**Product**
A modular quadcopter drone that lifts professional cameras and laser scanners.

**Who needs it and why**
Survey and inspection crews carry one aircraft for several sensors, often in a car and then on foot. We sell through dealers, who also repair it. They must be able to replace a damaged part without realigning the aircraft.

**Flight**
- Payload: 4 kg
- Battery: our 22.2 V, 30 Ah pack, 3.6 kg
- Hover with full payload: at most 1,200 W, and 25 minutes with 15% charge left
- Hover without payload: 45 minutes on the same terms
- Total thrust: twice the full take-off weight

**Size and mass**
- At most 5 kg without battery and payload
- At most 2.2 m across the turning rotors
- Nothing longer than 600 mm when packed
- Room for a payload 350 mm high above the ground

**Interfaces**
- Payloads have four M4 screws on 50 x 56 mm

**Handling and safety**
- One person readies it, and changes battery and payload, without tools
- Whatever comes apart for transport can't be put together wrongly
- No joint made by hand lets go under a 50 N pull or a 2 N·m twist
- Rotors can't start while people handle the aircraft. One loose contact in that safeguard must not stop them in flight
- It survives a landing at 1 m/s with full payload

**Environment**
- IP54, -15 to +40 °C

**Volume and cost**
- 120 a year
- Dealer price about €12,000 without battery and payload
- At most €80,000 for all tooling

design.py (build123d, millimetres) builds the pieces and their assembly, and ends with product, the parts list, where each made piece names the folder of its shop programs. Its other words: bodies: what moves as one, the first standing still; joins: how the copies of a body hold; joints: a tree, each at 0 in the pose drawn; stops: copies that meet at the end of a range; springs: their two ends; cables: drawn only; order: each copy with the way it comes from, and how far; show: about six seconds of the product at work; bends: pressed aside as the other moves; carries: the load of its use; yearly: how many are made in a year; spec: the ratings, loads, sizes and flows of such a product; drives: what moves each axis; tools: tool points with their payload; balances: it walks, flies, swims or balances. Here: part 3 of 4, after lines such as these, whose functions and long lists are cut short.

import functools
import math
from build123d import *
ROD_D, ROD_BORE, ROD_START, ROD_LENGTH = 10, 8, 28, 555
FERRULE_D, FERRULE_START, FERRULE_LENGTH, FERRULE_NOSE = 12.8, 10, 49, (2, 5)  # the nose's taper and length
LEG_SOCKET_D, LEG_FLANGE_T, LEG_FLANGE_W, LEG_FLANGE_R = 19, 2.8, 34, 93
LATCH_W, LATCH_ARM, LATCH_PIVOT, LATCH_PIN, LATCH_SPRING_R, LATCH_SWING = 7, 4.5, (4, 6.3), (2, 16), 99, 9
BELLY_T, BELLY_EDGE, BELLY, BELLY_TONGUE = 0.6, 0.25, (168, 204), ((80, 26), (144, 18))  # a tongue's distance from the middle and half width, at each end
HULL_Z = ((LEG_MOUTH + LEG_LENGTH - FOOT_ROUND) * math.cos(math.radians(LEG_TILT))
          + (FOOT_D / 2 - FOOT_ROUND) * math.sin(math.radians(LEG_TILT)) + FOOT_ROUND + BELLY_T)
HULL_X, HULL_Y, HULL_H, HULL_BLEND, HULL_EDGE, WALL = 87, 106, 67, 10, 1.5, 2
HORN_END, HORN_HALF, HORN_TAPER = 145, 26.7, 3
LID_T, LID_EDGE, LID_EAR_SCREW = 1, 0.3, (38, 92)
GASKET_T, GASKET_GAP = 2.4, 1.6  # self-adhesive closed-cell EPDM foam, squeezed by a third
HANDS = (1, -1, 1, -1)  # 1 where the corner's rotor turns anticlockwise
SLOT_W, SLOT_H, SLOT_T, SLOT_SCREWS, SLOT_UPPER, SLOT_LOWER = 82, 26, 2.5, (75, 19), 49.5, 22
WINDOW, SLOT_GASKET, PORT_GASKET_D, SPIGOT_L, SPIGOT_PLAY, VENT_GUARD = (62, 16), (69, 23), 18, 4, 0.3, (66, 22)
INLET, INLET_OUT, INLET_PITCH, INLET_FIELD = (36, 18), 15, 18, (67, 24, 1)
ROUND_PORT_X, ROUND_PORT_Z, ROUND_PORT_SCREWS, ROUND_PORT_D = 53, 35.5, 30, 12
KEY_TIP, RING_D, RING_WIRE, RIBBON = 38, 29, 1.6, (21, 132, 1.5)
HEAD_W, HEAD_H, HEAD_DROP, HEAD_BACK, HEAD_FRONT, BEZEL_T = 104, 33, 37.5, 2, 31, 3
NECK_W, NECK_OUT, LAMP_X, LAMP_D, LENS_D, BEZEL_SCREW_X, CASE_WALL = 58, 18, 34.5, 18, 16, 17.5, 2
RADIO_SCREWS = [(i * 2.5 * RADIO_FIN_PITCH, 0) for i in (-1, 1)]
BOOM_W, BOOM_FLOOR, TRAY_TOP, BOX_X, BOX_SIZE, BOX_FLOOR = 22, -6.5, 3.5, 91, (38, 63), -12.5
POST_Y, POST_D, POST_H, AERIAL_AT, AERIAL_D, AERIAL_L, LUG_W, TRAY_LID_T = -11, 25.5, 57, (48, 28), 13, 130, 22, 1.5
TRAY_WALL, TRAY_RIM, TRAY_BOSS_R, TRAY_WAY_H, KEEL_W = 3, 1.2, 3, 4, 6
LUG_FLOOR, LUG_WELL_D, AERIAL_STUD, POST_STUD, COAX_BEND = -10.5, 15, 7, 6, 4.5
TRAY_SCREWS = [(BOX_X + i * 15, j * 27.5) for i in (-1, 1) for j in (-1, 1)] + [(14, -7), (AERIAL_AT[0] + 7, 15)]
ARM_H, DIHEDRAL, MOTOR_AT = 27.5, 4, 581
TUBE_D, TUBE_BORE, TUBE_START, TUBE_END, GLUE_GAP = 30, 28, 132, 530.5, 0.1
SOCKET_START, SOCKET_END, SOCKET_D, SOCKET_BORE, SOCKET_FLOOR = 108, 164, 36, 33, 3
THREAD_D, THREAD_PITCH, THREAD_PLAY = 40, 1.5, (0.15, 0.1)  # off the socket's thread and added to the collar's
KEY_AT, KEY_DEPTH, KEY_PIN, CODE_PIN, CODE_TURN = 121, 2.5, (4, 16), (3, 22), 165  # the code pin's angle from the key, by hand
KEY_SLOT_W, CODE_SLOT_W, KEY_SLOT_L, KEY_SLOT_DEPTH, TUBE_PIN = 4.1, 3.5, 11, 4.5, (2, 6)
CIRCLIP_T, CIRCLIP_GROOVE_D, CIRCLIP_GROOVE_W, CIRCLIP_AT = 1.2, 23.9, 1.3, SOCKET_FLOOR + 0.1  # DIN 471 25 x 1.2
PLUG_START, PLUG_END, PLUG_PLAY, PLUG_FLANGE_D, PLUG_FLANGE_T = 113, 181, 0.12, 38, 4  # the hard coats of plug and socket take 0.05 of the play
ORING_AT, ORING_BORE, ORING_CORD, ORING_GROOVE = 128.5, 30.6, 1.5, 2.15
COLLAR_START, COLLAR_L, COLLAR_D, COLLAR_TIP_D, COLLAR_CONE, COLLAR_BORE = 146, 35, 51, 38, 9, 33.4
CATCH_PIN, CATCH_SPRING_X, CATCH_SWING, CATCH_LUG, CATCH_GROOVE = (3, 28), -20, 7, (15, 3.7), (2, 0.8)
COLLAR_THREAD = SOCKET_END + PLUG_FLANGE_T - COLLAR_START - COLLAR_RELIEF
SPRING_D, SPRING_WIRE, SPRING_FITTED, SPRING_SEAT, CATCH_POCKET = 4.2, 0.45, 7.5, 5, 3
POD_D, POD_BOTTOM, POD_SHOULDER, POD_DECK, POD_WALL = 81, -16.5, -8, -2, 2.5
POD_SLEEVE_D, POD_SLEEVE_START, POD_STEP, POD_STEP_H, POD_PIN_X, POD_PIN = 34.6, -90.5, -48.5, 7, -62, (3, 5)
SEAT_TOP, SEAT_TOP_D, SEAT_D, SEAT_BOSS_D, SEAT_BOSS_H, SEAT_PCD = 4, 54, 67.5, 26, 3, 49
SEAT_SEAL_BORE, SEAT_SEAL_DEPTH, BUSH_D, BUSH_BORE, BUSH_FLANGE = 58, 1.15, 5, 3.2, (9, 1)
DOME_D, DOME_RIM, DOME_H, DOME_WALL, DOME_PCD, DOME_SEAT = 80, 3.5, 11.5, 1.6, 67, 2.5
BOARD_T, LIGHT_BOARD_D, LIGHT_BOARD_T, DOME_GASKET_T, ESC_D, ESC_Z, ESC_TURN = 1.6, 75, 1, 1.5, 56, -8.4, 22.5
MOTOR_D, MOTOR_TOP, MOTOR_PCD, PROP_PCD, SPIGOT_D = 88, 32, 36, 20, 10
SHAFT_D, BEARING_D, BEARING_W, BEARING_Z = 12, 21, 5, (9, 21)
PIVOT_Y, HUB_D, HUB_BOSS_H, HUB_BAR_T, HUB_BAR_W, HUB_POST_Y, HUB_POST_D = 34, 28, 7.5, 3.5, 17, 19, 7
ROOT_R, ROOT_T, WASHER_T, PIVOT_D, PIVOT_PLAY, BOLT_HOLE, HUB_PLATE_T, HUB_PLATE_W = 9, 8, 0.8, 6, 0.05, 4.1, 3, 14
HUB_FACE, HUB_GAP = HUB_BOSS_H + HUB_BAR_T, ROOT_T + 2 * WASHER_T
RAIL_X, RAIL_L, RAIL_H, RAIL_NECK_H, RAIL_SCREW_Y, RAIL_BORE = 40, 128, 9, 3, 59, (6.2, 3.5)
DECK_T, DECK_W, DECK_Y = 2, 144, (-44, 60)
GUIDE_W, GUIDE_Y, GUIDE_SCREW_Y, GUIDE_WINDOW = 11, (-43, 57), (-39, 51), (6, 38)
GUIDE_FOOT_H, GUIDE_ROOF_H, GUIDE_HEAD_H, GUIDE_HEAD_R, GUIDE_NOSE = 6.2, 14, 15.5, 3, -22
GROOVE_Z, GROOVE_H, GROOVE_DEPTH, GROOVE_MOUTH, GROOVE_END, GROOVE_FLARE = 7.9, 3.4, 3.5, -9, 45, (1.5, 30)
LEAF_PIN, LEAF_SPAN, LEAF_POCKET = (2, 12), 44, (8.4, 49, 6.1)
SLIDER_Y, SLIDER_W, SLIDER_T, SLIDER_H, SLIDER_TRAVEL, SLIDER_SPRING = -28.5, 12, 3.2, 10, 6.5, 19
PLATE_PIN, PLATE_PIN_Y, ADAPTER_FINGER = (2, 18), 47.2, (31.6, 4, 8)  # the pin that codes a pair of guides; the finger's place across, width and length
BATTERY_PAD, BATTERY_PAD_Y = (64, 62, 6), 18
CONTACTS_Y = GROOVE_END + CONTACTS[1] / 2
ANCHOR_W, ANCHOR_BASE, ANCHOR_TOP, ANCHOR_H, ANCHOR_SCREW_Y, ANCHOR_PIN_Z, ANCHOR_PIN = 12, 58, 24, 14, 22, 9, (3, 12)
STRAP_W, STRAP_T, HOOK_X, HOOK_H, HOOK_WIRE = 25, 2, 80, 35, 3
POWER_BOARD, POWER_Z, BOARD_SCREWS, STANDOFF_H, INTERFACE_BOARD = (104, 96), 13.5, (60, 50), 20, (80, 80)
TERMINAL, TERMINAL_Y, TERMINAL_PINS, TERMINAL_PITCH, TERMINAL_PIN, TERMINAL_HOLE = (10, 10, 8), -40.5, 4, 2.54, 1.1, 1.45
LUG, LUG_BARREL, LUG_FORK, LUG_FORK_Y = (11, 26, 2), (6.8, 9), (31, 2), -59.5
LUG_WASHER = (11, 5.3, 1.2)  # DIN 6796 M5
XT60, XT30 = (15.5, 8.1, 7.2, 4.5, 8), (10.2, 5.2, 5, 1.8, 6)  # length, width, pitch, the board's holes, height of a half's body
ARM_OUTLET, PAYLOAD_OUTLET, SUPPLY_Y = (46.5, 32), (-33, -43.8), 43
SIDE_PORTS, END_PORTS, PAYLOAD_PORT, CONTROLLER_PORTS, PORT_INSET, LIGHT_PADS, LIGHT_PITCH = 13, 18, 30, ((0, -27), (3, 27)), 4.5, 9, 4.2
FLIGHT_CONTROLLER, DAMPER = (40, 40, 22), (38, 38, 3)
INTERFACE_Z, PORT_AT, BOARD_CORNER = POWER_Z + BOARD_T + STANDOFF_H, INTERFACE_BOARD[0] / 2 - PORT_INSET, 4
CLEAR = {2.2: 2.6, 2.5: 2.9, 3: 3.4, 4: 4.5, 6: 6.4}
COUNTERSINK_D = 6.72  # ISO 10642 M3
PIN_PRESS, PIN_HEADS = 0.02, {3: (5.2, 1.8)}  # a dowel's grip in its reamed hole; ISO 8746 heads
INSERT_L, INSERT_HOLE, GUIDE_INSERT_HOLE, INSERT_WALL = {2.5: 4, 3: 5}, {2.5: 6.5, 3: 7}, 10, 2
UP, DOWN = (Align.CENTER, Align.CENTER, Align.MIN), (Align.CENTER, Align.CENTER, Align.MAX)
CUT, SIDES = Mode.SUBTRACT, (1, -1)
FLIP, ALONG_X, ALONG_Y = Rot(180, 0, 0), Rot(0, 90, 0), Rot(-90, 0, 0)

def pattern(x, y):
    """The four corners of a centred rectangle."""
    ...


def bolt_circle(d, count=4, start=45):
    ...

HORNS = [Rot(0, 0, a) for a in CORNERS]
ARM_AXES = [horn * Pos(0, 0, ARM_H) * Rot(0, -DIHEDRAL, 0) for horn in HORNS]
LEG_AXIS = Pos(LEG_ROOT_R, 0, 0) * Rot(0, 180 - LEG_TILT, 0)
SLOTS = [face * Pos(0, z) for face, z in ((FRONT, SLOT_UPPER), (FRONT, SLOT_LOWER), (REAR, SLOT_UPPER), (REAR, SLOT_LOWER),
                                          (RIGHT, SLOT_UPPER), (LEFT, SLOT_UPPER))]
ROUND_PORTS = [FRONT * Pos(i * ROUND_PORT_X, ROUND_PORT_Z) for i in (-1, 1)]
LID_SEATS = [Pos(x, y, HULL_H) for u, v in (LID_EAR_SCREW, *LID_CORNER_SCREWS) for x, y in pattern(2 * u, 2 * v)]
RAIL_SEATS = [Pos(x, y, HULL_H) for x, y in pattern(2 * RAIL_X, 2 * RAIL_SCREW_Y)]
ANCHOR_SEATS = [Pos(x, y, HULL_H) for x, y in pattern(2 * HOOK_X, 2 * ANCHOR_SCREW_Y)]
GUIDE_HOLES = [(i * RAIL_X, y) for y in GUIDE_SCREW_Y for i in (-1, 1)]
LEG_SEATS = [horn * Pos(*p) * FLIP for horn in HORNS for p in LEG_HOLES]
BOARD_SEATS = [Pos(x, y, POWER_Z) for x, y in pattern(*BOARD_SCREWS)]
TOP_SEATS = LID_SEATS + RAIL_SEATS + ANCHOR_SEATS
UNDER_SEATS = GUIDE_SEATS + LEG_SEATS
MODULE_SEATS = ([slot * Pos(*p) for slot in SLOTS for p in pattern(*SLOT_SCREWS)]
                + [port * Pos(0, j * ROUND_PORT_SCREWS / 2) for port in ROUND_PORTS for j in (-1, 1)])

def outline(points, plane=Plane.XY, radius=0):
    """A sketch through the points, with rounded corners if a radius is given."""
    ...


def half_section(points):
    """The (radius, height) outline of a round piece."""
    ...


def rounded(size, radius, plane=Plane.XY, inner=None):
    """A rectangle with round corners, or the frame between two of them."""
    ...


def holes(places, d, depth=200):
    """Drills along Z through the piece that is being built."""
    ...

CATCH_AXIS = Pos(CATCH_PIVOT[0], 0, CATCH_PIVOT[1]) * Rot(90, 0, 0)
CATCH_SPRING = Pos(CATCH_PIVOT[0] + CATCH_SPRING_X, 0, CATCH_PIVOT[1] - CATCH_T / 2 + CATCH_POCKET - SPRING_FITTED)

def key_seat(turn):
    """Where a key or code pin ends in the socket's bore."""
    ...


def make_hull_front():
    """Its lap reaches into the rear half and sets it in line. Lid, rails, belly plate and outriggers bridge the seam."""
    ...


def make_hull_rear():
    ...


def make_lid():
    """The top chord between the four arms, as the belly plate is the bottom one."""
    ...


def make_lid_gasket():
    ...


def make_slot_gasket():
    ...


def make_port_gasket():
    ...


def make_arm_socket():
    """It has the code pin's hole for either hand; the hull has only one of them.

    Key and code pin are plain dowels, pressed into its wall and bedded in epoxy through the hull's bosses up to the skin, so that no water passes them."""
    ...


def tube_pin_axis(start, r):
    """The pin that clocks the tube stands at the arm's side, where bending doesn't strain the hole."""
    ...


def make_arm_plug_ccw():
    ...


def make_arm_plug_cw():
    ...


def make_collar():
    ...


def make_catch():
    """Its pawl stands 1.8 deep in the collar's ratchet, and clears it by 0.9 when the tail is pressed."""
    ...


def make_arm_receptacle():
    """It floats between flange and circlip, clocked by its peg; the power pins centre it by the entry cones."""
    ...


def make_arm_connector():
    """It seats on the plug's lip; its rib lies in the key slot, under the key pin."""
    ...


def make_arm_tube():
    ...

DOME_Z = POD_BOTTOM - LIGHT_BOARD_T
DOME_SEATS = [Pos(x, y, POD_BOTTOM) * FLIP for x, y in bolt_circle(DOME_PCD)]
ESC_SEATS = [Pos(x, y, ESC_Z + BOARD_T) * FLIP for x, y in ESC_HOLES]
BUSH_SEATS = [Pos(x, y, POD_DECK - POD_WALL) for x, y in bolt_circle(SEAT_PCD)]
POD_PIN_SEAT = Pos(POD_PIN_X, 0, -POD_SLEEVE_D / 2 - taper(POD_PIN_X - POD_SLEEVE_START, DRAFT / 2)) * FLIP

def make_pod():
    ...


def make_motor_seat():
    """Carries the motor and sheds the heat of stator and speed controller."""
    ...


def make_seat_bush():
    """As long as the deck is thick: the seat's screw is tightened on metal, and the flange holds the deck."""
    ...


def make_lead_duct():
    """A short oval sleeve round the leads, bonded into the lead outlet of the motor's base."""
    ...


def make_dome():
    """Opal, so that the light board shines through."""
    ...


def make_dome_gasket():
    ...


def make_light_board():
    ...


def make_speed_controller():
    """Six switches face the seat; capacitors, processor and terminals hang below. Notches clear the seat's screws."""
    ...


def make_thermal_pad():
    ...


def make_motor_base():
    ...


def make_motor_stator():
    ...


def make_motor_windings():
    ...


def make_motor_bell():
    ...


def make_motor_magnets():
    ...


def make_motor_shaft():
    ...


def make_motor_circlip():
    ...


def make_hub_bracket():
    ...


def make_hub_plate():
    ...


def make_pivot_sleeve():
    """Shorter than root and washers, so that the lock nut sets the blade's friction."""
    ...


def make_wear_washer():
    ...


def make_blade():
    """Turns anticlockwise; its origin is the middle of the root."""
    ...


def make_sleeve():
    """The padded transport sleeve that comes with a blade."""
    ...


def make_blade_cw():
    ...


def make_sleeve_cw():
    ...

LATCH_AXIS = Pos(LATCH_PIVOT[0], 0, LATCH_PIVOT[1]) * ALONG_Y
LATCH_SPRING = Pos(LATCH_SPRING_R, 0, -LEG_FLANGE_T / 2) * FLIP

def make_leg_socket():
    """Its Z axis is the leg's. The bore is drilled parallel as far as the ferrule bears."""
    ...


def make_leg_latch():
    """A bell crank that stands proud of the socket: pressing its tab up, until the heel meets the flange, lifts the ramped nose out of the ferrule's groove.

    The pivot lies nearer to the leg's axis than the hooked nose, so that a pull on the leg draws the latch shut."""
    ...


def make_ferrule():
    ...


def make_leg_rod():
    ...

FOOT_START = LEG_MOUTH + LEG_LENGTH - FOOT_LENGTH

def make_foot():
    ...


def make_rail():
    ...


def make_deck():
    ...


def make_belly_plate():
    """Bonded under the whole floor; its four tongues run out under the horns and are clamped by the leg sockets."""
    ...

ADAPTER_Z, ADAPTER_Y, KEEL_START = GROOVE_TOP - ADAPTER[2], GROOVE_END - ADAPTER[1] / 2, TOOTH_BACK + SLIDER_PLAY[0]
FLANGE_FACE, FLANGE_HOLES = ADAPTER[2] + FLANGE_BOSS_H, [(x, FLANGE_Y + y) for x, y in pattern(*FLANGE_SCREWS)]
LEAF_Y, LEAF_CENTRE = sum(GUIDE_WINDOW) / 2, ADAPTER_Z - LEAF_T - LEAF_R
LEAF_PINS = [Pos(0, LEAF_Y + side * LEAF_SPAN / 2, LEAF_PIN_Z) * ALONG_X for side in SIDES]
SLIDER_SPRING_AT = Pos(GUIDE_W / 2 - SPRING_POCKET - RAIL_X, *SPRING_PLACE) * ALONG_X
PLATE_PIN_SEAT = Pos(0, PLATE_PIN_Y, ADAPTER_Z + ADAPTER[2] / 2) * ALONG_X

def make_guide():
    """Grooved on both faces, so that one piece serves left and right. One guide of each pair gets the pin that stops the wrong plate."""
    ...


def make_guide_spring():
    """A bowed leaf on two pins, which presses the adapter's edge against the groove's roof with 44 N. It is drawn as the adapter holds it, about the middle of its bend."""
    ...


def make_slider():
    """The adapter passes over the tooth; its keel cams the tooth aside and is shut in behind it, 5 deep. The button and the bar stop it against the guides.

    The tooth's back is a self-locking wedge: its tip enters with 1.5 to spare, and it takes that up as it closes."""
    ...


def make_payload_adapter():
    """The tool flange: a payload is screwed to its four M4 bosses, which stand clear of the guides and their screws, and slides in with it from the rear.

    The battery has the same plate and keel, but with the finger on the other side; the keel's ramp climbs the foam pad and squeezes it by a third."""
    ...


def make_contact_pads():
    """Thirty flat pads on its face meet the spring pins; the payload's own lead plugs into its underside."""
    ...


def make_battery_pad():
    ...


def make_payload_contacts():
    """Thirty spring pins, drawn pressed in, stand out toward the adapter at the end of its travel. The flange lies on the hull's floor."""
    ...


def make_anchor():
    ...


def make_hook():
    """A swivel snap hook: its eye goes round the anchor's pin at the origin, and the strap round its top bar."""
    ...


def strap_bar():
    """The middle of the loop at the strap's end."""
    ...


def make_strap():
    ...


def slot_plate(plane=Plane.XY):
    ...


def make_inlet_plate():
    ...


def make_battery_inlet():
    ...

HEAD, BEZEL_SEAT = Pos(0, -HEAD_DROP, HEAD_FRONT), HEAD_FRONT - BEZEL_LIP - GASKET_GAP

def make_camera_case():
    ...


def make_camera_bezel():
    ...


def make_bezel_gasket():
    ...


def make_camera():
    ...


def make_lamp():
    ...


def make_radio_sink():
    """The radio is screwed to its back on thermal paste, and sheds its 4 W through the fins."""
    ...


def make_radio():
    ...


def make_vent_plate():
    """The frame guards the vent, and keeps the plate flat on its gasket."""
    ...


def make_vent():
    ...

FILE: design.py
def port_flange():
    with BuildSketch() as sketch:
        Polygon((0, -ROUND_PORT_SCREWS / 2 - 9), (11.5, 0), (0, ROUND_PORT_SCREWS / 2 + 9), (-11.5, 0), align=None)
        fillet(sketch.vertices().group_by(Axis.Y)[1], 9)
        fillet([sketch.vertices().sort_by(Axis.Y)[k] for k in (0, -1)], 3.8)
        with Locations((0, -ROUND_PORT_SCREWS / 2), (0, ROUND_PORT_SCREWS / 2)):
            Circle(CLEAR[2.5] / 2, mode=CUT)
    return sketch.sketch


def make_key_socket():
    with BuildPart() as socket:
        extrude(port_flange(), SLOT_T)
        Cylinder(9, 5, align=UP)
        Cylinder(ROUND_PORT_D / 2, 16, align=DOWN)
        holes([(0, 0, 5)], 8, 26)
    return socket.part


def make_arming_key():
    with BuildPart() as key:
        revolve(half_section([(0, -7), (3.5, -7), (3.98, -6), (3.98, 5), (8.5, 5), (8.5, 15), (4, KEY_TIP - 6), (3.6, KEY_TIP + 3.5), (0, KEY_TIP + 3.5)]))
        holes([Pos(0, 0, KEY_TIP) * ALONG_X], 3.2)
    return key.part


def make_power_button():
    with BuildPart() as button:
        extrude(port_flange(), SLOT_T)
        Cylinder(ROUND_PORT_D / 2, 16, align=DOWN)
        revolve(half_section([(0, 0), (8.5, 0), (8.5, 8), (7.5, 9), (6, 9), (6, 8), (5.5, 8), (5.5, 10), (4.5, 11), (0, 11)]))
    return button.part


def make_key_ring():
    with BuildPart() as key_ring:
        Torus(RING_D / 2 - RING_WIRE / 2, RING_WIRE / 2)
    return key_ring.part


def make_ribbon():
    width, length, thick = RIBBON
    with BuildPart() as ribbon:
        extrude(rounded((width, length), 1, Plane((0, 8 - length / 2, 0))), thick)
        holes([(0, 0)], 4)
    return ribbon.part


def tray_plan(z, inset=0):
    """An outrigger from above: boom, aerial lug and receiver box."""
    (ax, ay), (bw, bl), half, lug = AERIAL_AT, BOX_SIZE, BOOM_W / 2 - inset, LUG_W / 2 - inset
    root, x0, x1, y = SLOT_T + 0.3 + inset, BOX_X - bw / 2 + inset, BOX_X + bw / 2 - inset, bl / 2 - inset
    points = [(root, -half), (x0, -half), (x0, -y), (x1, -y), (x1, y), (x0, y), (x0, half), (ax + lug, half), (ax + lug, ay + lug),
              (ax - lug, ay + lug), (ax - lug, half), (root, half)]
    with BuildSketch(Plane.XY.offset(z)) as sketch:
        Polygon(*points, align=None)
        fillet([v for v in sketch.vertices() if v.X > root + 1], 4)
    return sketch.sketch


@functools.cache
def make_outrigger_right():
    ledge, box = TRAY_TOP - GASKET_GAP, BOX_X - BOX_SIZE[0] / 2
    with BuildPart() as tray:
        extrude(tray_plan(BOOM_FLOOR), TRAY_TOP - BOOM_FLOOR)
        extrude(rounded(BOX_SIZE, 4, Plane((BOX_X, 0, BOOM_FLOOR))), BOX_FLOOR - BOOM_FLOOR)
        extrude(rounded((LUG_W, LUG_W), 4, Plane((*AERIAL_AT, BOOM_FLOOR))), LUG_FLOOR - BOOM_FLOOR)
        extrude(slot_plate(Plane.YZ), SLOT_T)
        with Locations((1, 0, BOOM_FLOOR)):
            Box(4, BOOM_W, TRAY_TOP - BOOM_FLOOR, align=(Align.MIN, Align.CENTER, Align.MIN))
        extrude(outline([(1, BOOM_FLOOR + 1), (1, 1 - SLOT_H / 2), (box + 1, BOOM_FLOOR - 3), (box + 1, BOOM_FLOOR + 1)], Plane.XZ), KEEL_W / 2, both=True)

        # The spigot in the hull's window, the rooms, the well in which the aerial's coax turns, the gasket's rebate and the screw bosses outside it
        spigot = [v - 2 * SPIGOT_PLAY for v in WINDOW]
        extrude(rounded(spigot, 2, Plane.YZ, inner=[v - 2 * WALL for v in spigot]), -SPIGOT_L)
        extrude(tray_plan(BOOM_FLOOR + TRAY_WALL, TRAY_WALL), 20, mode=CUT)
        extrude(rounded([v - 2 * TRAY_WALL for v in BOX_SIZE], 4, Plane((BOX_X, 0, BOX_FLOOR + CASE_WALL))), 20, mode=CUT)
        with Locations((*AERIAL_AT, LUG_FLOOR + TRAY_WALL)):
            Cylinder(LUG_WELL_D / 2, 20, align=UP, mode=CUT)
        extrude(tray_plan(ledge, TRAY_RIM), GASKET_GAP, mode=CUT)
        with Locations((0, 0, BOOM_FLOOR + TRAY_WALL)):
            Box(2 * (SLOT_T + TRAY_WALL + 1), BOOM_W - 2 * TRAY_WALL, TRAY_WAY_H, align=UP, mode=CUT)
        for x, y in TRAY_SCREWS:
            floor = (BOX_FLOOR if x > box else BOOM_FLOOR) + 1
            with BuildSketch(Plane.XY.offset(floor)):
                with Locations((x, y)):
                    Circle(TRAY_BOSS_R + 2.3)
                add(tray_plan(0, TRAY_RIM), mode=Mode.INTERSECT)
            extrude(amount=ledge - floor)
            with Locations((x, y, TRAY_TOP)):
                Cylinder(TRAY_BOSS_R, 2 * GASKET_GAP, align=DOWN)
                Cylinder(0.85, 8.6, align=DOWN, mode=CUT)
        holes([AERIAL_AT], CLEAR[6])
    return tray.part


def make_outrigger_gasket():
    with BuildPart() as gasket:
        extrude(tray_plan(0, TRAY_RIM + 0.3), GASKET_T)
        holes(TRAY_SCREWS, 2 * (TRAY_BOSS_R + 0.3))
        holes([(BOX_X, POST_Y), AERIAL_AT], 13)
    return gasket.part


def make_outrigger_left():
    return mirror(make_outrigger_right(), Plane.YZ)


def make_outrigger_lid():
    with BuildPart() as lid:
        extrude(tray_plan(0), TRAY_LID_T)
        holes(TRAY_SCREWS, CLEAR[2.2])
        holes([(BOX_X, POST_Y)], CLEAR[6])
    return lid.part


def make_receiver():
    with BuildPart() as receiver:
        extrude(rounded((26, 44), 2), BOARD_T)
        with Locations((0, 0, BOARD_T)):
            Box(17, 22, 2.4, align=UP)
    return receiver.part


def make_post_antenna():
    with BuildPart() as antenna:
        r = POST_D / 2
        revolve(half_section([(0, -POST_STUD), (3, -POST_STUD), (3, 0), (r - 0.6, 0), (r - 0.6, 11), (r, 11.5), (r, POST_H), (0, POST_H)]))
        fillet(antenna.edges().group_by(Axis.Z)[-1], 2)
    return antenna.part


def make_aerial():
    with BuildPart() as aerial:
        r = AERIAL_D / 2
        revolve(half_section([(0, AERIAL_STUD), (3, AERIAL_STUD), (3, 0), (r - 1, 0), (r - 1, -12), (r, -14), (r, -AERIAL_L), (0, -AERIAL_L)]))
        fillet(aerial.edges().group_by(Axis.Z)[0], 4)
    return aerial.part


# ---------------------------------------------------------------- boards

TERMINALS = [Pos(side * INLET_PITCH / 2, TERMINAL_Y) for side in SIDES]
TERMINAL_GRID = GridLocations(TERMINAL_PITCH, TERMINAL_PITCH, TERMINAL_PINS, TERMINAL_PINS).locations
ARM_OUTLETS = [Pos(x, y) * Rot(0, 0, math.copysign(90, y)) for x, y in pattern(*(2 * v for v in ARM_OUTLET))]
PAYLOAD_SOCKET = Pos(*PAYLOAD_OUTLET)


def poles(size):
    """Plus and minus of a power connector."""
    return [Pos(-side * size[2] / 2, 0) for side in SIDES]


def make_power_board():
    with BuildPart() as board:
        extrude(rounded(POWER_BOARD, BOARD_CORNER), BOARD_T)
        holes(pattern(*BOARD_SCREWS), 3.2)
        holes([terminal * pin for terminal in TERMINALS for pin in TERMINAL_GRID], TERMINAL_HOLE)
        for size, sockets in ((XT60, ARM_OUTLETS), (XT30, [PAYLOAD_SOCKET])):
            holes([socket * pole for socket in sockets for pole in poles(size)], size[3])
    return board.part


def make_battery_terminal():
    """The corners of its square pins cut 0.05 into the plated holes."""
    with BuildPart() as terminal:
        Box(*TERMINAL, align=UP)
        with Locations(*TERMINAL_GRID):
            Box(TERMINAL_PIN, TERMINAL_PIN, BOARD_T + 1, align=DOWN)
        holes([(0, 0, TERMINAL[2])], 5, 2 * (TERMINAL[2] - 0.4))
    return terminal.part


def make_battery_lug():
    """Crimped on its lead, which leaves toward -y."""
    (width, length, thick), (barrel, crimp) = LUG, LUG_BARREL
    with BuildPart() as lug:
        with BuildSketch():
            Circle(width / 2)
            Rectangle(barrel, length - width / 2 - crimp + 1, align=(Align.CENTER, Align.MAX))
            Circle(5.3 / 2, mode=CUT)
        extrude(amount=thick)
        with Locations(Pos(0, width / 2 - length, barrel / 2 + 0.2) * ALONG_Y):
            Cylinder(barrel / 2, crimp, align=UP)
            Cylinder(barrel / 2 - 1, crimp - 1.5, align=UP, mode=CUT)
    return lug.part


def make_terminal_washer():
    """Drawn pressed flat."""
    return ring(*LUG_WASHER)


def keyed_section(size, inset=0, z=0):
    """A power connector's section, pointed at the minus end."""
    x, y = size[0] / 2 - inset, size[1] / 2 - inset
    return outline([(-x, -y), (x - y / 2, -y), (x, -y / 2), (x, y / 2), (x - y / 2, y), (-x, y)], Plane.XY.offset(z))


def make_power_socket(size):
    pitch, hole, body = size[2:]
    with BuildPart() as socket:
        extrude(keyed_section(size), body)
        extrude(keyed_section(size, 0.9, body), body - 1)
        with Locations(*poles(size)):
            Cylinder(hole / 2 - 0.1, BOARD_T + 1, align=DOWN)
        holes([pole * Pos(0, 0, 2 * body) for pole in poles(size)], 0.45 * pitch, 2 * body)
    return socket.part


def make_power_plug(size):
    """Drawn as it sits on its socket."""
    pitch, _, body = size[2:]
    with BuildPart() as plug:
        extrude(keyed_section(size, 0, body), 2 * body)
        extrude(keyed_section(size, 0.8, body), body - 0.8, mode=CUT)
        with Locations(*(pole * Pos(0, 0, 2 * body) for pole in poles(size))):
            Cylinder(0.45 * pitch / 2, body - 1, align=DOWN)
    return plug.part


def make_interface_board():
    with BuildPart() as board:
        extrude(rounded(INTERFACE_BOARD, BOARD_CORNER), BOARD_T)
        holes(pattern(*BOARD_SCREWS), 3.2)
    return board.part


def make_damper():
    with BuildPart() as damper:
        extrude(rounded(DAMPER[:2], 3), DAMPER[2])
    return damper.part


def make_flight_controller():
    with BuildPart() as unit:
        extrude(rounded(FLIGHT_CONTROLLER[:2], 3), FLIGHT_CONTROLLER[2])
        chamfer(unit.edges().group_by(Axis.Z)[-1], 2)
        with Locations(*((x, math.copysign(FLIGHT_CONTROLLER[1] / 2, y), 14) for x, y in CONTROLLER_PORTS)):
            Box(20, 2, 4.5)
    return unit.part


# ---------------------------------------------------------------- standard parts

def ring(outer, inner, height):
    with BuildPart(mode=Mode.PRIVATE) as part:
        revolve(half_section([(inner / 2, 0), (outer / 2, 0), (outer / 2, height), (inner / 2, height)]))
    return part.part


def hexagon(across, z=0):
    with BuildSketch(Plane.XY.offset(z)) as sketch:
        RegularPolygon(across / 2, 6, major_radius=False)
    return sketch.sketch


def screw(d, length, head, key):
    """head: its outline from the bearing face up to the rim of its top."""
    top = head[-1][1]
    with BuildPart() as part:
        revolve(half_section([(0, -length), (0.38 * d, -length), (d / 2, 0.12 * d - length), *head, (0, top)]))
        extrude(hexagon(key, top), -0.4 * d, mode=CUT)
    return part.part


def make_button_screw(d, length):
    r, high, key = {2.5: (2.35, 1.4, 1.5), 3: (2.85, 1.65, 2), 4: (3.8, 2.2, 2.5), 5: (4.75, 2.75, 3)}[d]
    return screw(d, length, [(d / 2, 0), (r, 0), (r, 0.15 * high), (0.85 * r, 0.55 * high), (0.45 * r, high)], key)


def make_washer_screw():
    """M2.5 x 10 with a captive washer, 6 x 0.5."""
    return screw(2.5, 9.5, [(1.25, 0), (3, 0), (3, 0.5), (2.35, 0.5), (2, 1.3), (1.05, 1.9)], 1.5)


def make_cap_screw(d, length):
    r, key = {3: (2.75, 2.5), 4: (3.5, 3)}[d]
    return screw(d, length, [(d / 2, 0), (r, 0), (r, 0.9 * d), (0.9 * r, d)], key)


def make_countersunk_screw(length):
    return screw(3, length, [(1.5, 1.5 - COUNTERSINK_D / 2), (COUNTERSINK_D / 2, 0)], 2)


def make_tapping_screw(length):
    with BuildPart() as part:
        revolve(half_section([(0, -length), (0.2, -length), (1.1, 1.8 - length), (1.1, 0), (2.1, 0), (2.1, 1), (1.4, 1.8), (0, 1.8)]))
        with Locations(Pos(0, 0, 1.8), Pos(0, 0, 1.8) * Rot(0, 0, 90)):
            Box(2.2, 0.5, 1, align=DOWN, mode=CUT)
    return part.part


def make_nut(d, across, height, collar=0):
    with BuildPart() as nut:
        extrude(hexagon(across), height)
        if collar:
            Cylinder(across / 2 - 0.3, collar, align=UP)
        holes([(0, 0)], d)
    return nut.part


def make_insert(d):
    with BuildPart() as insert:
        Cylinder((d + 1) / 2, INSERT_L[d], align=DOWN)
        holes([(0, 0)], d)
    return insert.part


def make_dowel(d, length):
    with BuildPart() as dowel:
        Cylinder(d / 2, length, align=UP)
        chamfer(dowel.edges().filter_by(GeomType.CIRCLE), d / 10)
    return dowel.part


def make_spring_pin(d, length):
    """ISO 8752, drawn closed up in its hole."""
    with BuildPart() as pin:
        Cylinder(d / 2, length)
        chamfer(pin.edges().filter_by(GeomType.CIRCLE), d / 5, d / 10)
        Cylinder(0.3 * d, length, mode=CUT)
        Box(0.12 * d, d, length, align=(Align.CENTER, Align.MIN, Align.CENTER), mode=CUT)
    return pin.part


def make_grooved_pin(d, length):
    """ISO 8746, drawn as driven, with its ridges squeezed flat."""
    head, height = PIN_HEADS[d]
    with BuildPart() as pin:
        with BuildSketch(Plane.XZ):
            with BuildLine():
                TangentArc((0, height), (head / 2, 0), tangent=(1, 0))
                Polyline((head / 2, 0), (d / 2, 0), (d / 2, 0.1 * d - length), (0.4 * d, -length), (0, -length), (0, height))
            make_face()
        revolve()
    return pin.part


def make_circlip():
    inner = CIRCLIP_GROOVE_D / 2
    with BuildPart() as clip:
        with BuildSketch():
            with Locations((0, 0.6)):
                Circle(inner + 2.4)
            with Locations((0, -inner - 1)):
                RectangleRounded(12, 5, 1)
            Circle(inner, mode=CUT)
            Rectangle(4.2, 2 * inner, align=(Align.CENTER, Align.MAX), mode=CUT)
            with Locations((-4.1, -inner - 1.6), (4.1, -inner - 1.6)):
                Circle(1, mode=CUT)
        extrude(amount=CIRCLIP_T)
    return clip.part


def make_standoff():
    with BuildPart() as standoff:
        extrude(hexagon(5.5), STANDOFF_H)
        Cylinder(1.5, 6, align=DOWN)
        holes([(0, 0, STANDOFF_H)], 3, 16)
    return standoff.part


def make_oring(bore):
    with BuildPart() as oring:
        Torus((bore + ORING_CORD) / 2, ORING_CORD / 2)
    return oring.part


def make_latch_spring():
    return ring(SPRING_D, SPRING_D - 2 * SPRING_WIRE, SPRING_FITTED)


def make_slider_spring():
    return ring(SPRING_D, SPRING_D - 2 * SPRING_WIRE, SLIDER_SPRING)


# ---------------------------------------------------------------- places in the product

BODY = Pos(0, 0, HULL_Z)
CORNER_PLACES = [BODY * horn for horn in HORNS]
ARMS = [BODY * arm for arm in ARM_AXES]
PODS = [arm * Pos(MOTOR_AT, 0, 0) for arm in ARMS]
HUBS = [pod * Pos(0, 0, MOTOR_TOP) for pod in PODS]
PIVOTS = [hub * Pos(0, j * PIVOT_Y, HUB_FACE) for hub in HUBS for j in (-1, 1)]
BLADES = [pivot * Pos(0, 0, HUB_GAP / 2) * Rot(0, 0, 180) for pivot in PIVOTS]
CCW, CW = (0, 1, 4, 5), (2, 3, 6, 7)
LEG_MOUNTS = [corner * Pos(0, 0, -BELLY_T) for corner in CORNER_PLACES]
LEGS = [mount * LEG_AXIS for mount in LEG_MOUNTS]
CATCHES = [corner * CATCH_AXIS for corner in CORNER_PLACES]
INLET_SLOT, CAMERA_SLOT, RADIO_SLOT, VENT_SLOT = (BODY * slot for slot in SLOTS[:4])
KEY_PORT, BUTTON_PORT = (BODY * port for port in ROUND_PORTS)
BEZEL = CAMERA_SLOT * HEAD
TRAYS = [BODY * Pos(side * HULL_X, 0, SLOT_UPPER) for side in SIDES]
LID = BODY * Pos(0, 0, HULL_H)
DECKS = [LID * Pos(0, 0, LID_T + RAIL_H + DECK_T), BODY * FLIP * Pos(0, 0, BELLY_T)]
GUIDES = [deck * Pos(side * RAIL_X, 0, 0) for deck in DECKS for side in SIDES]
ADAPTER_PLACE, POWER_TOP = DECKS[1] * Pos(0, 0, ADAPTER_Z), BODY * Pos(0, 0, POWER_Z + BOARD_T)
ANCHORS = [LID * Pos(side * HOOK_X, 0, LID_T) for side in SIDES]
HOOKS = [anchor * Pos(0, 0, ANCHOR_PIN_Z) for anchor in ANCHORS]
RING = KEY_PORT * Pos(0, 0.3 - (RING_D - RING_WIRE) / 2, KEY_TIP)


def along(arm, s):
    """A round piece on an arm's axis, starting s from the middle."""
    return arm * Pos(s, 0, 0) * ALONG_X


def on_tray(k, x, y, z):
    return TRAYS[k] * Pos(SIDES[k] * x, y, z)


def on_trays(z, thickness):
    """A flat piece serves both outriggers; on the left it is turned over."""
    return [on_tray(0, 0, 0, z), on_tray(1, 0, 0, z + thickness) * Rot(0, 180, 0)]


def copies(piece, places, lift=0):
    return [place * Pos(0, 0, lift) * piece for place in places]


def in_hull(seats):
    return [BODY * seat for seat in seats]


if __name__ == "__main__":
    m3x8, m25x8, tapping = make_button_screw(3, 8), make_button_screw(2.5, 8), make_tapping_screw(9.5)
    blade, sleeve, latch_spring = make_blade(), make_sleeve(), make_latch_spring()
    bearing_places = [pod * Pos(0, 0, z) for pod in PODS for z in BEARING_Z]
    dome_seats, esc_seats, bush_seats = ([pod * seat for pod in PODS for seat in seats] for seats in (DOME_SEATS, ESC_SEATS, BUSH_SEATS))
    terminals, outlets = ([POWER_TOP * place for place in places] for places in (TERMINALS, ARM_OUTLETS))
    assembly = Compound(children=[
        BODY * make_hull_front(),  # Hull front-1
        BODY * make_hull_rear(),  # Hull rear-1
        *copies(make_insert(3), in_hull(TOP_SEATS + BOARD_SEATS + UNDER_SEATS)),  # Hull insert
        *copies(make_insert(2.5), in_hull(MODULE_SEATS)),  # Module insert
        LID * Pos(0, 0, -GASKET_GAP) * make_lid_gasket(),  # Lid gasket-1
        LID * make_lid(),  # Lid-1
        *copies(make_button_screw(3, 6), in_hull(LID_SEATS), LID_T),  # Lid screw

        BODY * Pos(0, 0, POWER_Z) * make_power_board(),  # Power board-1
        *copies(make_battery_terminal(), terminals),  # Battery terminal
        *copies(make_battery_lug(), terminals, TERMINAL[2]),  # Battery lug
        *copies(make_terminal_washer(), terminals, TERMINAL[2] + LUG[2]),  # Terminal washer
        *copies(make_button_screw(5, 10), terminals, TERMINAL[2] + LUG[2] + LUG_WASHER[2]),  # Terminal screw
        *copies(make_power_socket(XT60), outlets),  # Outlet socket
        *copies(make_power_plug(XT60), outlets),  # Outlet plug
        POWER_TOP * PAYLOAD_SOCKET * make_power_socket(XT30),  # Payload socket-1
        POWER_TOP * PAYLOAD_SOCKET * make_power_plug(XT30),  # Payload plug-1
        *copies(make_standoff(), in_hull(BOARD_SEATS), BOARD_T),  # Standoff
        BODY * Pos(0, 0, INTERFACE_Z) * make_interface_board(),  # Interface board-1
        *copies(m3x8, in_hull(BOARD_SEATS), STANDOFF_H + 2 * BOARD_T),  # Board screw
        BODY * Pos(0, 0, INTERFACE_Z + BOARD_T) * make_damper(),  # Damper-1
        BODY * Pos(0, 0, INTERFACE_Z + BOARD_T + DAMPER[2]) * make_flight_controller(),  # Flight controller-1

        *copies(make_rail(), [LID * Pos(side * RAIL_X, 0, LID_T) for side in SIDES]),  # Rail
        *copies(make_cap_screw(3, 12), in_hull(RAIL_SEATS), LID_T + RAIL_H - RAIL_BORE[1]),  # Rail screw
        DECKS[0] * make_deck(),  # Deck-1
        DECKS[0] * Pos(0, BATTERY_PAD_Y, 0) * make_battery_pad(),  # Battery pad-1
        DECKS[1] * make_belly_plate(),  # Belly plate-1
        DECKS[1] * Pos(0, CONTACTS_Y, 0) * make_payload_contacts(),  # Payload contacts-1
        ADAPTER_PLACE * make_payload_adapter(),  # Payload adapter-1
        ADAPTER_PLACE * Pos(0, GROOVE_END, 0) * make_contact_pads(),  # Contact pads-1
        *copies(make_slider(), DECKS),  # Slider
        *copies(make_slider_spring(), [deck * SLIDER_SPRING_AT for deck in DECKS]),  # Slider spring
        *copies(make_guide(), GUIDES),  # Guide
        *copies(make_guide_spring(), [guide * Pos(0, LEAF_Y) for guide in GUIDES], LEAF_CENTRE),  # Guide spring
        *copies(make_spring_pin(*LEAF_PIN), [guide * pin * Pos(0, 0, side * (GUIDE_W - LEAF_PIN[1]) / 2) for guide, side in zip(GUIDES, 2 * SIDES) for pin in LEAF_PINS]),  # Guide pin
        *copies(make_spring_pin(*PLATE_PIN), [GUIDES[3 * k] * PLATE_PIN_SEAT * Pos(0, 0, side * (GUIDE_W - PLATE_PIN[1]) / 2) for k, side in enumerate(SIDES)]),  # Plate code pin
        *copies(make_button_screw(3, 16), [deck * Pos(*p) for deck in DECKS for p in GUIDE_HOLES[:2]], GUIDE_FOOT_H),  # Front guide screw
        *copies(make_button_screw(3, 25), [deck * Pos(*p) for deck in DECKS for p in GUIDE_HOLES[2:]], GUIDE_HEAD_H),  # Rear guide screw

        *copies(make_anchor(), ANCHORS),  # Anchor
        *copies(make_cap_screw(3, 10), in_hull(ANCHOR_SEATS), LID_T + 3),  # Anchor screw
        *copies(make_dowel(*ANCHOR_PIN), [hook * ALONG_X for hook in HOOKS], -ANCHOR_PIN[1] / 2),  # Anchor pin
        *copies(make_hook(), HOOKS),  # Hook
        LID * Pos(0, 0, LID_T + ANCHOR_PIN_Z + HOOK_H - strap_bar().Y + 0.5) * make_strap(),  # Strap-1

        *copies(make_slot_gasket(), in_hull(SLOTS), -GASKET_GAP),  # Slot gasket
        *copies(make_port_gasket(), in_hull(ROUND_PORTS), -GASKET_GAP),  # Port gasket
        *copies(m25x8, in_hull(MODULE_SEATS), SLOT_T),  # Module screw
        INLET_SLOT * make_inlet_plate(),  # Inlet plate-1
        INLET_SLOT * make_battery_inlet(),  # Battery inlet-1
        CAMERA_SLOT * make_camera_case(),  # Camera case-1
        CAMERA_SLOT * Pos(0, 0, BEZEL_SEAT) * make_bezel_gasket(),  # Bezel gasket-1
        BEZEL * make_camera_bezel(),  # Camera bezel-1
        BEZEL * make_camera(),  # Camera-1
        *copies(make_lamp(), [BEZEL * Pos(side * LAMP_X, 0) for side in SIDES]),  # Lamp
        *copies(tapping, [CAMERA_SLOT * Pos(side * BEZEL_SCREW_X, -HEAD_DROP, HEAD_BACK) * FLIP for side in SIDES]),  # Bezel screw
        RADIO_SLOT * make_radio_sink(),  # Radio sink-1
        RADIO_SLOT * make_radio(),  # Radio-1
        *copies(m25x8, [RADIO_SLOT * Pos(*p) for p in RADIO_SCREWS], SLOT_T),  # Radio screw
        VENT_SLOT * make_vent_plate(),  # Vent plate-1
        VENT_SLOT * Pos(0, 0, SLOT_T) * make_vent(),  # Vent-1
        VENT_SLOT * FLIP * make_nut(6, 10, 3.2),  # Vent nut-1
        KEY_PORT * make_key_socket(),  # Key socket-1
        KEY_PORT * make_arming_key(),  # Arming key-1
        RING * make_key_ring(),  # Key ring-1
        RING * Pos(0, -(RING_D - RING_WIRE) / 2 - 1.15, 0) * ALONG_X * Pos(0, 0, -RIBBON[2] / 2) * make_ribbon(),  # Ribbon-1
        BUTTON_PORT * make_power_button(),  # Power button-1

        TRAYS[0] * make_outrigger_right(),  # Right outrigger-1
        TRAYS[1] * make_outrigger_left(),  # Left outrigger-1
        *copies(make_outrigger_gasket(), on_trays(TRAY_TOP - GASKET_GAP, GASKET_T)),  # Outrigger gasket
        *copies(make_outrigger_lid(), on_trays(TRAY_TOP, TRAY_LID_T)),  # Outrigger lid
        *copies(tapping, [on_tray(k, *p, TRAY_TOP + TRAY_LID_T) for k in (0, 1) for p in TRAY_SCREWS]),  # Outrigger screw
        *copies(make_receiver(), [on_tray(k, BOX_X, 0, BOX_FLOOR + CASE_WALL) for k in (0, 1)]),  # Receiver
        *copies(make_post_antenna(), [on_tray(k, BOX_X, POST_Y, TRAY_TOP + TRAY_LID_T) for k in (0, 1)]),  # Satellite antenna
        *copies(make_nut(6, 10, 3.2), [on_tray(k, BOX_X, POST_Y, TRAY_TOP) * FLIP for k in (0, 1)]),  # Antenna nut
        *copies(make_aerial(), [on_tray(k, *AERIAL_AT, LUG_FLOOR) for k in (0, 1)]),  # Aerial
        *copies(make_nut(6, 10, 3.2), [on_tray(k, *AERIAL_AT, LUG_FLOOR + TRAY_WALL) for k in (0, 1)]),  # Aerial nut

        *copies(make_leg_socket(), LEGS),  # Leg socket
        *copies(make_button_screw(3, 8), in_hull(LEG_SEATS), BELLY_T + LEG_FLANGE_T),  # Leg screw
        *copies(make_leg_latch(), LEG_MOUNTS),  # Leg latch

        *copies(make_spring_pin(*LATCH_PIN), [leg * LATCH_AXIS for leg in LEGS]),  # Latch pin
        *copies(latch_spring, [mount * LATCH_SPRING for mount in LEG_MOUNTS] + [corner * CATCH_SPRING for corner in CORNER_PLACES]),  # Latch spring
        *copies(make_ferrule(), LEGS, FERRULE_START),  # Ferrule
        *copies(make_leg_rod(), LEGS, ROD_START),  # Leg rod
        *copies(make_foot(), LEGS, FOOT_START),  # Foot

        *copies(make_arm_socket(), [along(arm, SOCKET_START) for arm in ARMS]),  # Arm socket
        *copies(make_arm_receptacle(), [along(arm, SOCKET_START + SOCKET_FLOOR) for arm in ARMS]),  # Arm receptacle
        *copies(make_circlip(), [along(arm, SOCKET_START + SOCKET_FLOOR - CIRCLIP_AT - CIRCLIP_T) * Rot(0, 0, -90) for arm in ARMS]),  # Receptacle clip
        *copies(make_dowel(*KEY_PIN), [corner * key_seat(0) for corner in CORNER_PLACES]),  # Key pin
        *copies(make_dowel(*CODE_PIN), [corner * key_seat(hand * CODE_TURN) for corner, hand in zip(CORNER_PLACES, HANDS)]),  # Code pin
        *copies(make_catch(), CATCHES),  # Catch
        *copies(make_spring_pin(*CATCH_PIN), CATCHES),  # Catch pin
        *copies(make_arm_plug_ccw(), [along(arm, PLUG_START) for arm in ARMS[::2]]),  # Arm plug CCW
        *copies(make_arm_plug_cw(), [along(arm, PLUG_START) for arm in ARMS[1::2]]),  # Arm plug CW
        *copies(make_dowel(*TUBE_PIN), [along(arm, 0) * tube_pin_axis(0, PLUG_FLANGE_D / 2) for arm in ARMS], -TUBE_PIN[1] - 0.1),  # Tube pin
        *copies(make_arm_connector(), [along(arm, PLUG_START) for arm in ARMS]),  # Arm connector
        *copies(make_oring(ORING_BORE), [along(arm, ORING_AT) for arm in ARMS]),  # Plug seal
        *copies(make_collar(), [along(arm, COLLAR_START) for arm in ARMS]),  # Collar
        *copies(make_arm_tube(), [along(arm, TUBE_START) for arm in ARMS]),  # Arm tube

        *copies(make_pod(), PODS),  # Pod
        *copies(make_grooved_pin(*POD_PIN), [pod * POD_PIN_SEAT for pod in PODS]),  # Pod pin
        *copies(make_insert(2.5), [pod * seat for pod in PODS for seat in DOME_SEATS + ESC_SEATS]),  # Pod insert
        *copies(make_lead_duct(), PODS, POD_DECK),  # Lead duct
        *copies(make_oring(SEAT_SEAL_BORE), PODS, POD_DECK - SEAT_SEAL_DEPTH + ORING_CORD / 2),  # Seat seal
        *copies(make_motor_seat(), PODS, POD_DECK),  # Motor seat
        *copies(make_button_screw(4, 12), [pod * Pos(x, y, POD_DECK) * FLIP for pod in PODS for x, y in bolt_circle(MOTOR_PCD, start=0)]),  # Motor screw
        *copies(make_seat_bush(), bush_seats),  # Seat bush
        *copies(m3x8, [seat * FLIP for seat in bush_seats], BUSH_FLANGE[1]),  # Seat screw
        *copies(make_thermal_pad(), PODS, ESC_Z + BOARD_T + 0.9),  # Thermal pad
        *copies(make_speed_controller(), PODS, ESC_Z),  # Speed controller
        *copies(make_button_screw(2.5, 5), esc_seats, BOARD_T),  # Controller screw
        *copies(make_light_board(), [pod * Pos(0, 0, POD_BOTTOM) * FLIP for pod in PODS]),  # Light board
        *copies(make_dome_gasket(), PODS, POD_BOTTOM - DOME_GASKET_T),  # Dome gasket
        *copies(make_dome(), PODS, DOME_Z),  # Dome
        *copies(make_washer_screw(), dome_seats, LIGHT_BOARD_T + DOME_SEAT),  # Dome screw

        *copies(make_motor_base(), PODS),  # Motor base
        *copies(make_motor_stator(), PODS),  # Motor stator
        *copies(make_motor_windings(), PODS),  # Motor windings
        *copies(ring(BEARING_D, SHAFT_D + 3, BEARING_W), bearing_places),  # Bearing outer ring
        *copies(ring(SHAFT_D + 2.9, SHAFT_D, BEARING_W), bearing_places),  # Bearing inner ring
        *copies(make_motor_shaft(), PODS),  # Motor shaft
        *copies(make_motor_circlip(), PODS, BEARING_Z[0] - 1),  # Motor circlip
        *copies(make_motor_bell(), PODS),  # Motor bell
        *copies(make_motor_magnets(), PODS),  # Motor magnets

        *copies(make_hub_bracket(), HUBS),  # Hub bracket
        *copies(make_cap_screw(3, 16), [hub * Pos(x, y, HUB_FACE) for hub in HUBS for x, y in bolt_circle(PROP_PCD)]),  # Hub screw
        *copies(make_hub_plate(), HUBS, HUB_FACE + HUB_GAP),  # Hub plate
        *copies(make_countersunk_screw(10), [hub * Pos(0, j * HUB_POST_Y, HUB_FACE) for hub in HUBS for j in SIDES], HUB_GAP + HUB_PLATE_T),  # Plate screw
        *copies(make_pivot_sleeve(), PIVOTS),  # Pivot sleeve
        *copies(make_wear_washer(), [pivot * Pos(0, 0, z) for pivot in PIVOTS for z in (0, HUB_GAP - WASHER_T)]),  # Wear washer
        *copies(make_cap_screw(4, 22), PIVOTS, HUB_GAP + HUB_PLATE_T),  # Pivot bolt
        *copies(make_nut(4, 7, 3.2, 5), [pivot * FLIP for pivot in PIVOTS], HUB_BAR_T),  # Pivot nut
        *copies(blade, [BLADES[k] for k in CCW]),  # Blade CCW
        *copies(make_blade_cw(), [BLADES[k] for k in CW]),  # Blade CW
        *copies(sleeve, [BLADES[k] for k in CCW]),  # Sleeve CCW
        *copies(make_sleeve_cw(), [BLADES[k] for k in CW]),  # Sleeve CW
    ])


# ---------------------------------------------------------------- the product

def at(place, x=0, y=0, z=0):
    return [round(v, 3) for v in (place * Pos(x, y, z)).position]


def way(place, x=0, y=0, z=1):
    return [round(v, 5) for v in ((place * Pos(x, y, z)).position - place.position).normalized()]


def named(piece, each=1, k=0):
    """The copies of a piece that belong to set k, where each set has so many."""
    return [f"{piece}-{k * each + n + 1}" for n in range(each)]


def one(k, *pieces):
    return [f"{piece}-{k + 1}" for piece in pieces]


def made(material, finish, **more):
    return {"material": material, "finish": finish, **more}


def bought(name, finish, grams=None, material=None, **more):
    return {"bought": name, "finish": finish, **({"grams": grams} if grams else {}), **({"material": material} if material else {}), **more}


def thread(male, d, pitch, start, end, x=0, y=0):
    return {"male": male, "d": d, "pitch": pitch, "from": [x, y, start], "to": [x, y, end]}


BLACK, GREY, YELLOW, GLOSS, STEEL = "#1d1d1f plastic", "#2e2e30 plastic", "#f0a515 plastic", "#101012 anodised aluminium", "stainless steel"
ALU, STRONG_ALU, ACETAL = "aluminium 6061-T6", "aluminium 7075-T6", "acetal (POM)"
SHINY, MATT, SPRING_STRIP = "#101012 plastic", "#1d1d1f anodised aluminium", "stainless spring steel 301"
LAMINATE = "phenolic laminate"
MOTOR = "brushless outrunner motor 8110, 150 KV, 22.2 V, 35 A peak, 780 W, sealed, with two 6801 bearings"
STREAMER, CLOTH = "woven warning streamer 21 x 132 on a split ring 29", "#18181a fabric"
HANDLE = "carrying strap of stiff 25 mm webbing, sewn to two swivel snap hooks, 60 kg"
MOTOR_FIXED, MOTOR_TURNING = ("Motor base", "Motor stator", "Motor windings"), ("Motor shaft", "Motor circlip", "Motor bell", "Motor magnets")
BLADE_SWING = 216  # from folded, past straight at 90, until the root meets a post
KEY_PULL, ARM_PULL, ADAPTER_PULL, SLEEVE_PULL, SLEEVE_WAY = 40, 62, 98, 330, (1, 0, 0.014)

PIECES = {
    **{f"Hull {half}": made("PA12", "#1d1d1f paint") for half in ("front", "rear")},
    "Lid": made(ALU, MATT),
    **{f"{place} gasket": made("foam", "black foam") for place in ("Lid", "Slot", "Port", "Bezel", "Outrigger", "Dome")},
    "Power board": made("FR4", "green"),
    "Interface board": made("FR4", "green"),
    "Light board": made("FR4", "white"),
    "Damper": made("foam", "dark grey foam"),
    "Rail": made(ALU, GLOSS, threads=[thread(False, 3, 0.5, RAIL_H, 0, y=y) for y in GUIDE_SCREW_Y]),
    "Deck": made(LAMINATE, BLACK),
    "Belly plate": made(ALU, MATT),
    "Battery pad": made("foam", "#2a2a2c foam"),
    "Slider": made("PA12", YELLOW),
    "Slider spring": made("stainless steel 304", STEEL),
    "Latch spring": made("stainless steel 304", STEEL),
    "Guide": made("PA12", BLACK),
    "Guide spring": made(SPRING_STRIP, STEEL, flexible=True),
    "Payload adapter": made(ALU, GLOSS, threads=[thread(False, 4, 0.7, FLANGE_FACE, 0, *p) for p in FLANGE_HOLES]),
    "Anchor": made("PA12", BLACK),
    "Inlet plate": made("PA12", BLACK),
    "Camera case": made("PA12", GREY),
    "Camera bezel": made("PA12", BLACK),
    "Radio sink": made(ALU, GLOSS),
    "Vent plate": made("PA12", BLACK),
    "Right outrigger": made("PA12", GREY),
    "Left outrigger": made("PA12", GREY),
    "Outrigger lid": made(LAMINATE, GREY),
    "Leg socket": made("PA6-GF30", BLACK),
    "Leg latch": made("PA12", YELLOW),
    "Ferrule": made(STRONG_ALU, "aluminium"),
    "Foot": made("rubber EPDM", "#262626 rubber"),
    "Arm socket": made(ALU, GLOSS, threads=[thread(True, THREAD_D, THREAD_PITCH, HORN_END - SOCKET_START, SOCKET_END - SOCKET_START)]),
    "Arm plug CCW": made(STRONG_ALU, GLOSS),
    "Arm plug CW": made(STRONG_ALU, GLOSS),
    "Collar": made(ACETAL, SHINY, threads=[thread(False, THREAD_D, THREAD_PITCH, 0, COLLAR_THREAD)]),
    "Catch": made("PA12", "#b4b4b6 plastic"),
    "Pod": made("PA6-GF30", GREY),
    "Lead duct": made("PA12", YELLOW),
    "Motor seat": made(ALU, GLOSS, threads=[thread(False, 3, 0.5, 0, SEAT_TOP - POD_DECK, *p) for p in bolt_circle(SEAT_PCD)]),
    "Seat bush": made(ALU, "aluminium"),
    "Dome": made("PC", "#f4f0ec plastic"),
    "Hub bracket": made(STRONG_ALU, GLOSS, threads=[thread(False, 3, 0.5, HUB_FACE + HUB_GAP, HUB_BOSS_H, y=j * HUB_POST_Y) for j in SIDES]),
    "Hub plate": made(STRONG_ALU, GLOSS),
    "Pivot sleeve": made("stainless steel 303", STEEL),
    "Wear washer": made("PTFE", "white plastic"),
}
for name, piece in PIECES.items():
    piece["folder"] = name.lower().replace(" ", "_")

# Screws into metal go in with medium threadlocker, except the pivot bolts, which have lock nuts, and the dome screws:
# threadlocker would crack the polycarbonate, so these have a nylon patch and a washer, and are tightened to 0.12 N m.
# The terminal screws take it on the thread alone, and are tightened to 2.2 N m, about 2.2 kN, on conical washers that follow the lugs as they settle.
STANDARD = {
    "INSERT M3x5": ["Hull insert"], "INSERT M2.5x4": ["Module insert", "Pod insert"],
    "ISO7380 M2.5x5": ["Controller screw"], "ISO7380 M2.5x8": ["Module screw", "Radio screw"],
    "ISO7380 M3x6": ["Lid screw"], "ISO7380 M3x8": ["Board screw", "Seat screw", "Leg screw"],
    "ISO7380 M3x16": ["Front guide screw"], "ISO7380 M3x25": ["Rear guide screw"], "ISO7380 M4x12": ["Motor screw"], "ISO7380 M5x10": ["Terminal screw"],
    "ISO4762 M3x10": ["Anchor screw"], "ISO4762 M3x12": ["Rail screw"], "ISO4762 M3x16": ["Hub screw"],
    "ISO4762 M4x22": ["Pivot bolt"], "ISO10642 M3x10": ["Plate screw"], "ISO10511 M4": ["Pivot nut"],
    "ISO4035 M6": ["Vent nut", "Antenna nut", "Aerial nut"], "TAPPING 2.2x9.5": ["Bezel screw", "Outrigger screw"],
    "ISO2338 2x6": ["Tube pin"], "ISO2338 3x12": ["Anchor pin"], "ISO2338 3x22": ["Code pin"], "ISO2338 4x16": ["Key pin"],
}
PIECES |= {name: {"bought": size, **({} if "INSERT" in size else {"finish": STEEL})} for size, names in STANDARD.items() for name in names}
PIECES |= {name: bought(f"slotted spring pin ISO 8752 {d} x {length}, stainless steel", STEEL, material=SPRING_STRIP, flexible=True)
           for name, (d, length) in (("Catch pin", CATCH_PIN), ("Latch pin", LATCH_PIN), ("Guide pin", LEAF_PIN), ("Plate code pin", PLATE_PIN))}
PIECES |= {
    "Pod pin": bought(f"grooved pin {POD_PIN[0]} x {POD_PIN[1]}, round head, stainless steel, ISO 8746", STEEL, material=STEEL),
    "Dome screw": bought("button head screw M2.5 x 10 with captive washer and nylon patch", STEEL, material=STEEL, threads=[thread(True, 2.5, 0.45, 0, -9.5)]),
    "Receptacle clip": bought("shaft circlip DIN 471 25 x 1.2, groove 23.9 x 1.3", "blackened spring steel", 1.8, "spring steel", flexible=True),
    "Plug seal": bought("ORING 30.6x1.5", "black rubber", material="rubber NBR"),
    "Seat seal": bought("ORING 58x1.5", "black rubber", material="rubber EPDM"),
    "Standoff": bought("aluminium board pillar M3 x 20, with a 6 mm stud", "aluminium", 1.3, "aluminium",
                       threads=[thread(True, 3, 0.5, 0, -6), thread(False, 3, 0.5, STANDOFF_H, STANDOFF_H - 8)]),
    "Arm tube": bought("carbon-epoxy tube 30 x 28, roll-wrapped, high-modulus, 170 GPa lengthwise, cut and drilled to order", SHINY, 57, "carbon fibre"),
    "Leg rod": bought("carbon-epoxy tube 10 x 8, roll-wrapped, cut to length", "#3c3c3e plastic", 24.7, "carbon fibre"),
    "Blade CCW": bought("carbon folding propeller blade 30 x 10 inch, anticlockwise", "#2c2c2e plastic", 42, "carbon fibre"),
    "Blade CW": bought("carbon folding propeller blade 30 x 10 inch, clockwise", "#2c2c2e plastic", 42, "carbon fibre"),
    "Sleeve CCW": bought("padded neoprene sleeve for a 30 inch blade, anticlockwise", "#1b1b1d fabric", 12, "foam"),
    "Sleeve CW": bought("padded neoprene sleeve for a 30 inch blade, clockwise", "#1b1b1d fabric", 12, "foam"),
    "Motor base": bought(MOTOR, GLOSS, 40, "aluminium", threads=[thread(False, 4, 0.7, SEAT_TOP, SEAT_TOP + 8, *p) for p in bolt_circle(MOTOR_PCD, start=0)]),
    "Motor stator": bought(MOTOR, "steel", 72, "steel"),
    "Motor windings": bought(MOTOR, "copper", 42, "copper"),
    "Bearing outer ring": bought(MOTOR, "steel", 4, "steel"),
    "Bearing inner ring": bought(MOTOR, "steel", 2, "steel"),
    "Motor shaft": bought(MOTOR, "steel", 14, "steel"),
    "Motor circlip": bought(MOTOR, "blackened steel", 0.5, "steel"),
    "Motor bell": bought(MOTOR, GLOSS, 44, "aluminium", threads=[thread(False, 3, 0.5, MOTOR_TOP, MOTOR_TOP - 5.5, *p) for p in bolt_circle(PROP_PCD)]),
    "Motor magnets": bought(MOTOR, "nickel", 30, "steel"),
    "Speed controller": bought("brushless speed controller 50 A, 22.2 V, sensorless, with throttle and enable inputs, telemetry and 5 V 1 A outlet", "#20304a plastic", 24),
    "Thermal pad": bought("self-adhesive thermal pad 19 x 15 x 1, 3 W/mK", "grey rubber", 0.8, "silicone"),
    "Arm receptacle": bought("floating round receptacle 25 with leads, 2 x 45 A and 4 signal sockets, gold plated", BLACK, 10),
    "Arm connector": bought("keyed round plug 26 with leads, 2 x 45 A and 4 signal pins, gold plated", BLACK, 10),
    "Battery inlet": bought("anti-spark battery connector, 8 mm pins, 22.2 V, 110 A, 180 A burst, panel half", YELLOW, 18),
    "Battery terminal": bought("press-fit board terminal M5, sixteen pins, 180 A, tinned brass", "tin", 6, "brass", threads=[thread(False, 5, 0.8, TERMINAL[2], 0.4)]),
    "Terminal washer": bought("conical spring washer DIN 6796 M5, 1.55 high when free, stainless steel", STEEL, material=SPRING_STRIP),
    "Battery lug": bought("tubular cable lug 10 mm2, M5, tinned copper", "tin", 3.6, "copper"),
    "Outlet socket": bought("XT60 board socket, 30 A, 60 A burst", YELLOW, 3.3),
    "Outlet plug": bought("XT60 cable plug, 30 A, 60 A burst", YELLOW, 3.3),
    "Payload socket": bought("XT30 board socket, 15 A", YELLOW, 1),
    "Payload plug": bought("XT30 cable plug, 15 A", YELLOW, 1),
    "Flight controller": bought("flight controller 5 V 2.5 W, with gyros, accelerometers and barometer", "#e06a18 plastic", 45),
    "Radio": bought("air radio unit 2.4 GHz for control, telemetry, video and Ethernet, 5 V 4 W", "aluminium", 50, "aluminium",
                    threads=[thread(False, 2.5, 0.45, 0, -7, *p) for p in RADIO_SCREWS]),
    "Receiver": bought("satellite receiver board with compass, multi-band, CAN, 5 V 0.5 W", "green", 9),
    "Satellite antenna": bought("helical satellite antenna 25.5 x 57 with sealed base and M6 stud", GREY, 19, threads=[thread(True, 6, 1, 0, -POST_STUD)]),
    "Aerial": bought("flexible dipole aerial 2.4 GHz, 13 x 130, with sealed base and M6 stud", GREY, 14, threads=[thread(True, 6, 1, 0, AERIAL_STUD)]),
    "Camera": bought("pilot's camera 21 x 21 with 16 mm lens, 5 V 1 W", SHINY, 11),
    "Lamp": bought("sealed LED spot 18, 5 V 1 W, with driver and lens", "#fffdf4 plastic", 7),
    "Payload contacts": bought("spring contact block, 30 pins: power 5 A, CAN, Ethernet, trigger, and a seating loop on two short pins", BLACK, 9),
    "Contact pads": bought("contact pad block, 30 gold-plated pads", BLACK, 1.5),
    "Vent": bought("membrane vent M6 with sealed base, IP67", BLACK, 1, threads=[thread(True, 6, 1, 0, -7)]),
    "Key socket": bought("flanged arming switch 12, two poles, 30 V 1 A, held open by a pull-out key", BLACK, 8),
    "Arming key": bought("pull-out key for an arming switch", BLACK, 5),
    "Power button": bought("flanged latching push button 12, two poles, sealed, 30 V 1 A", SHINY, 8),
    "Key ring": bought(STREAMER, STEEL, material="stainless steel"),
    "Ribbon": bought(STREAMER, CLOTH, material="fabric"),
    "Hook": bought(HANDLE, "blackened steel", material="steel"),
    "Strap": bought(HANDLE, CLOTH, material="fabric"),
}
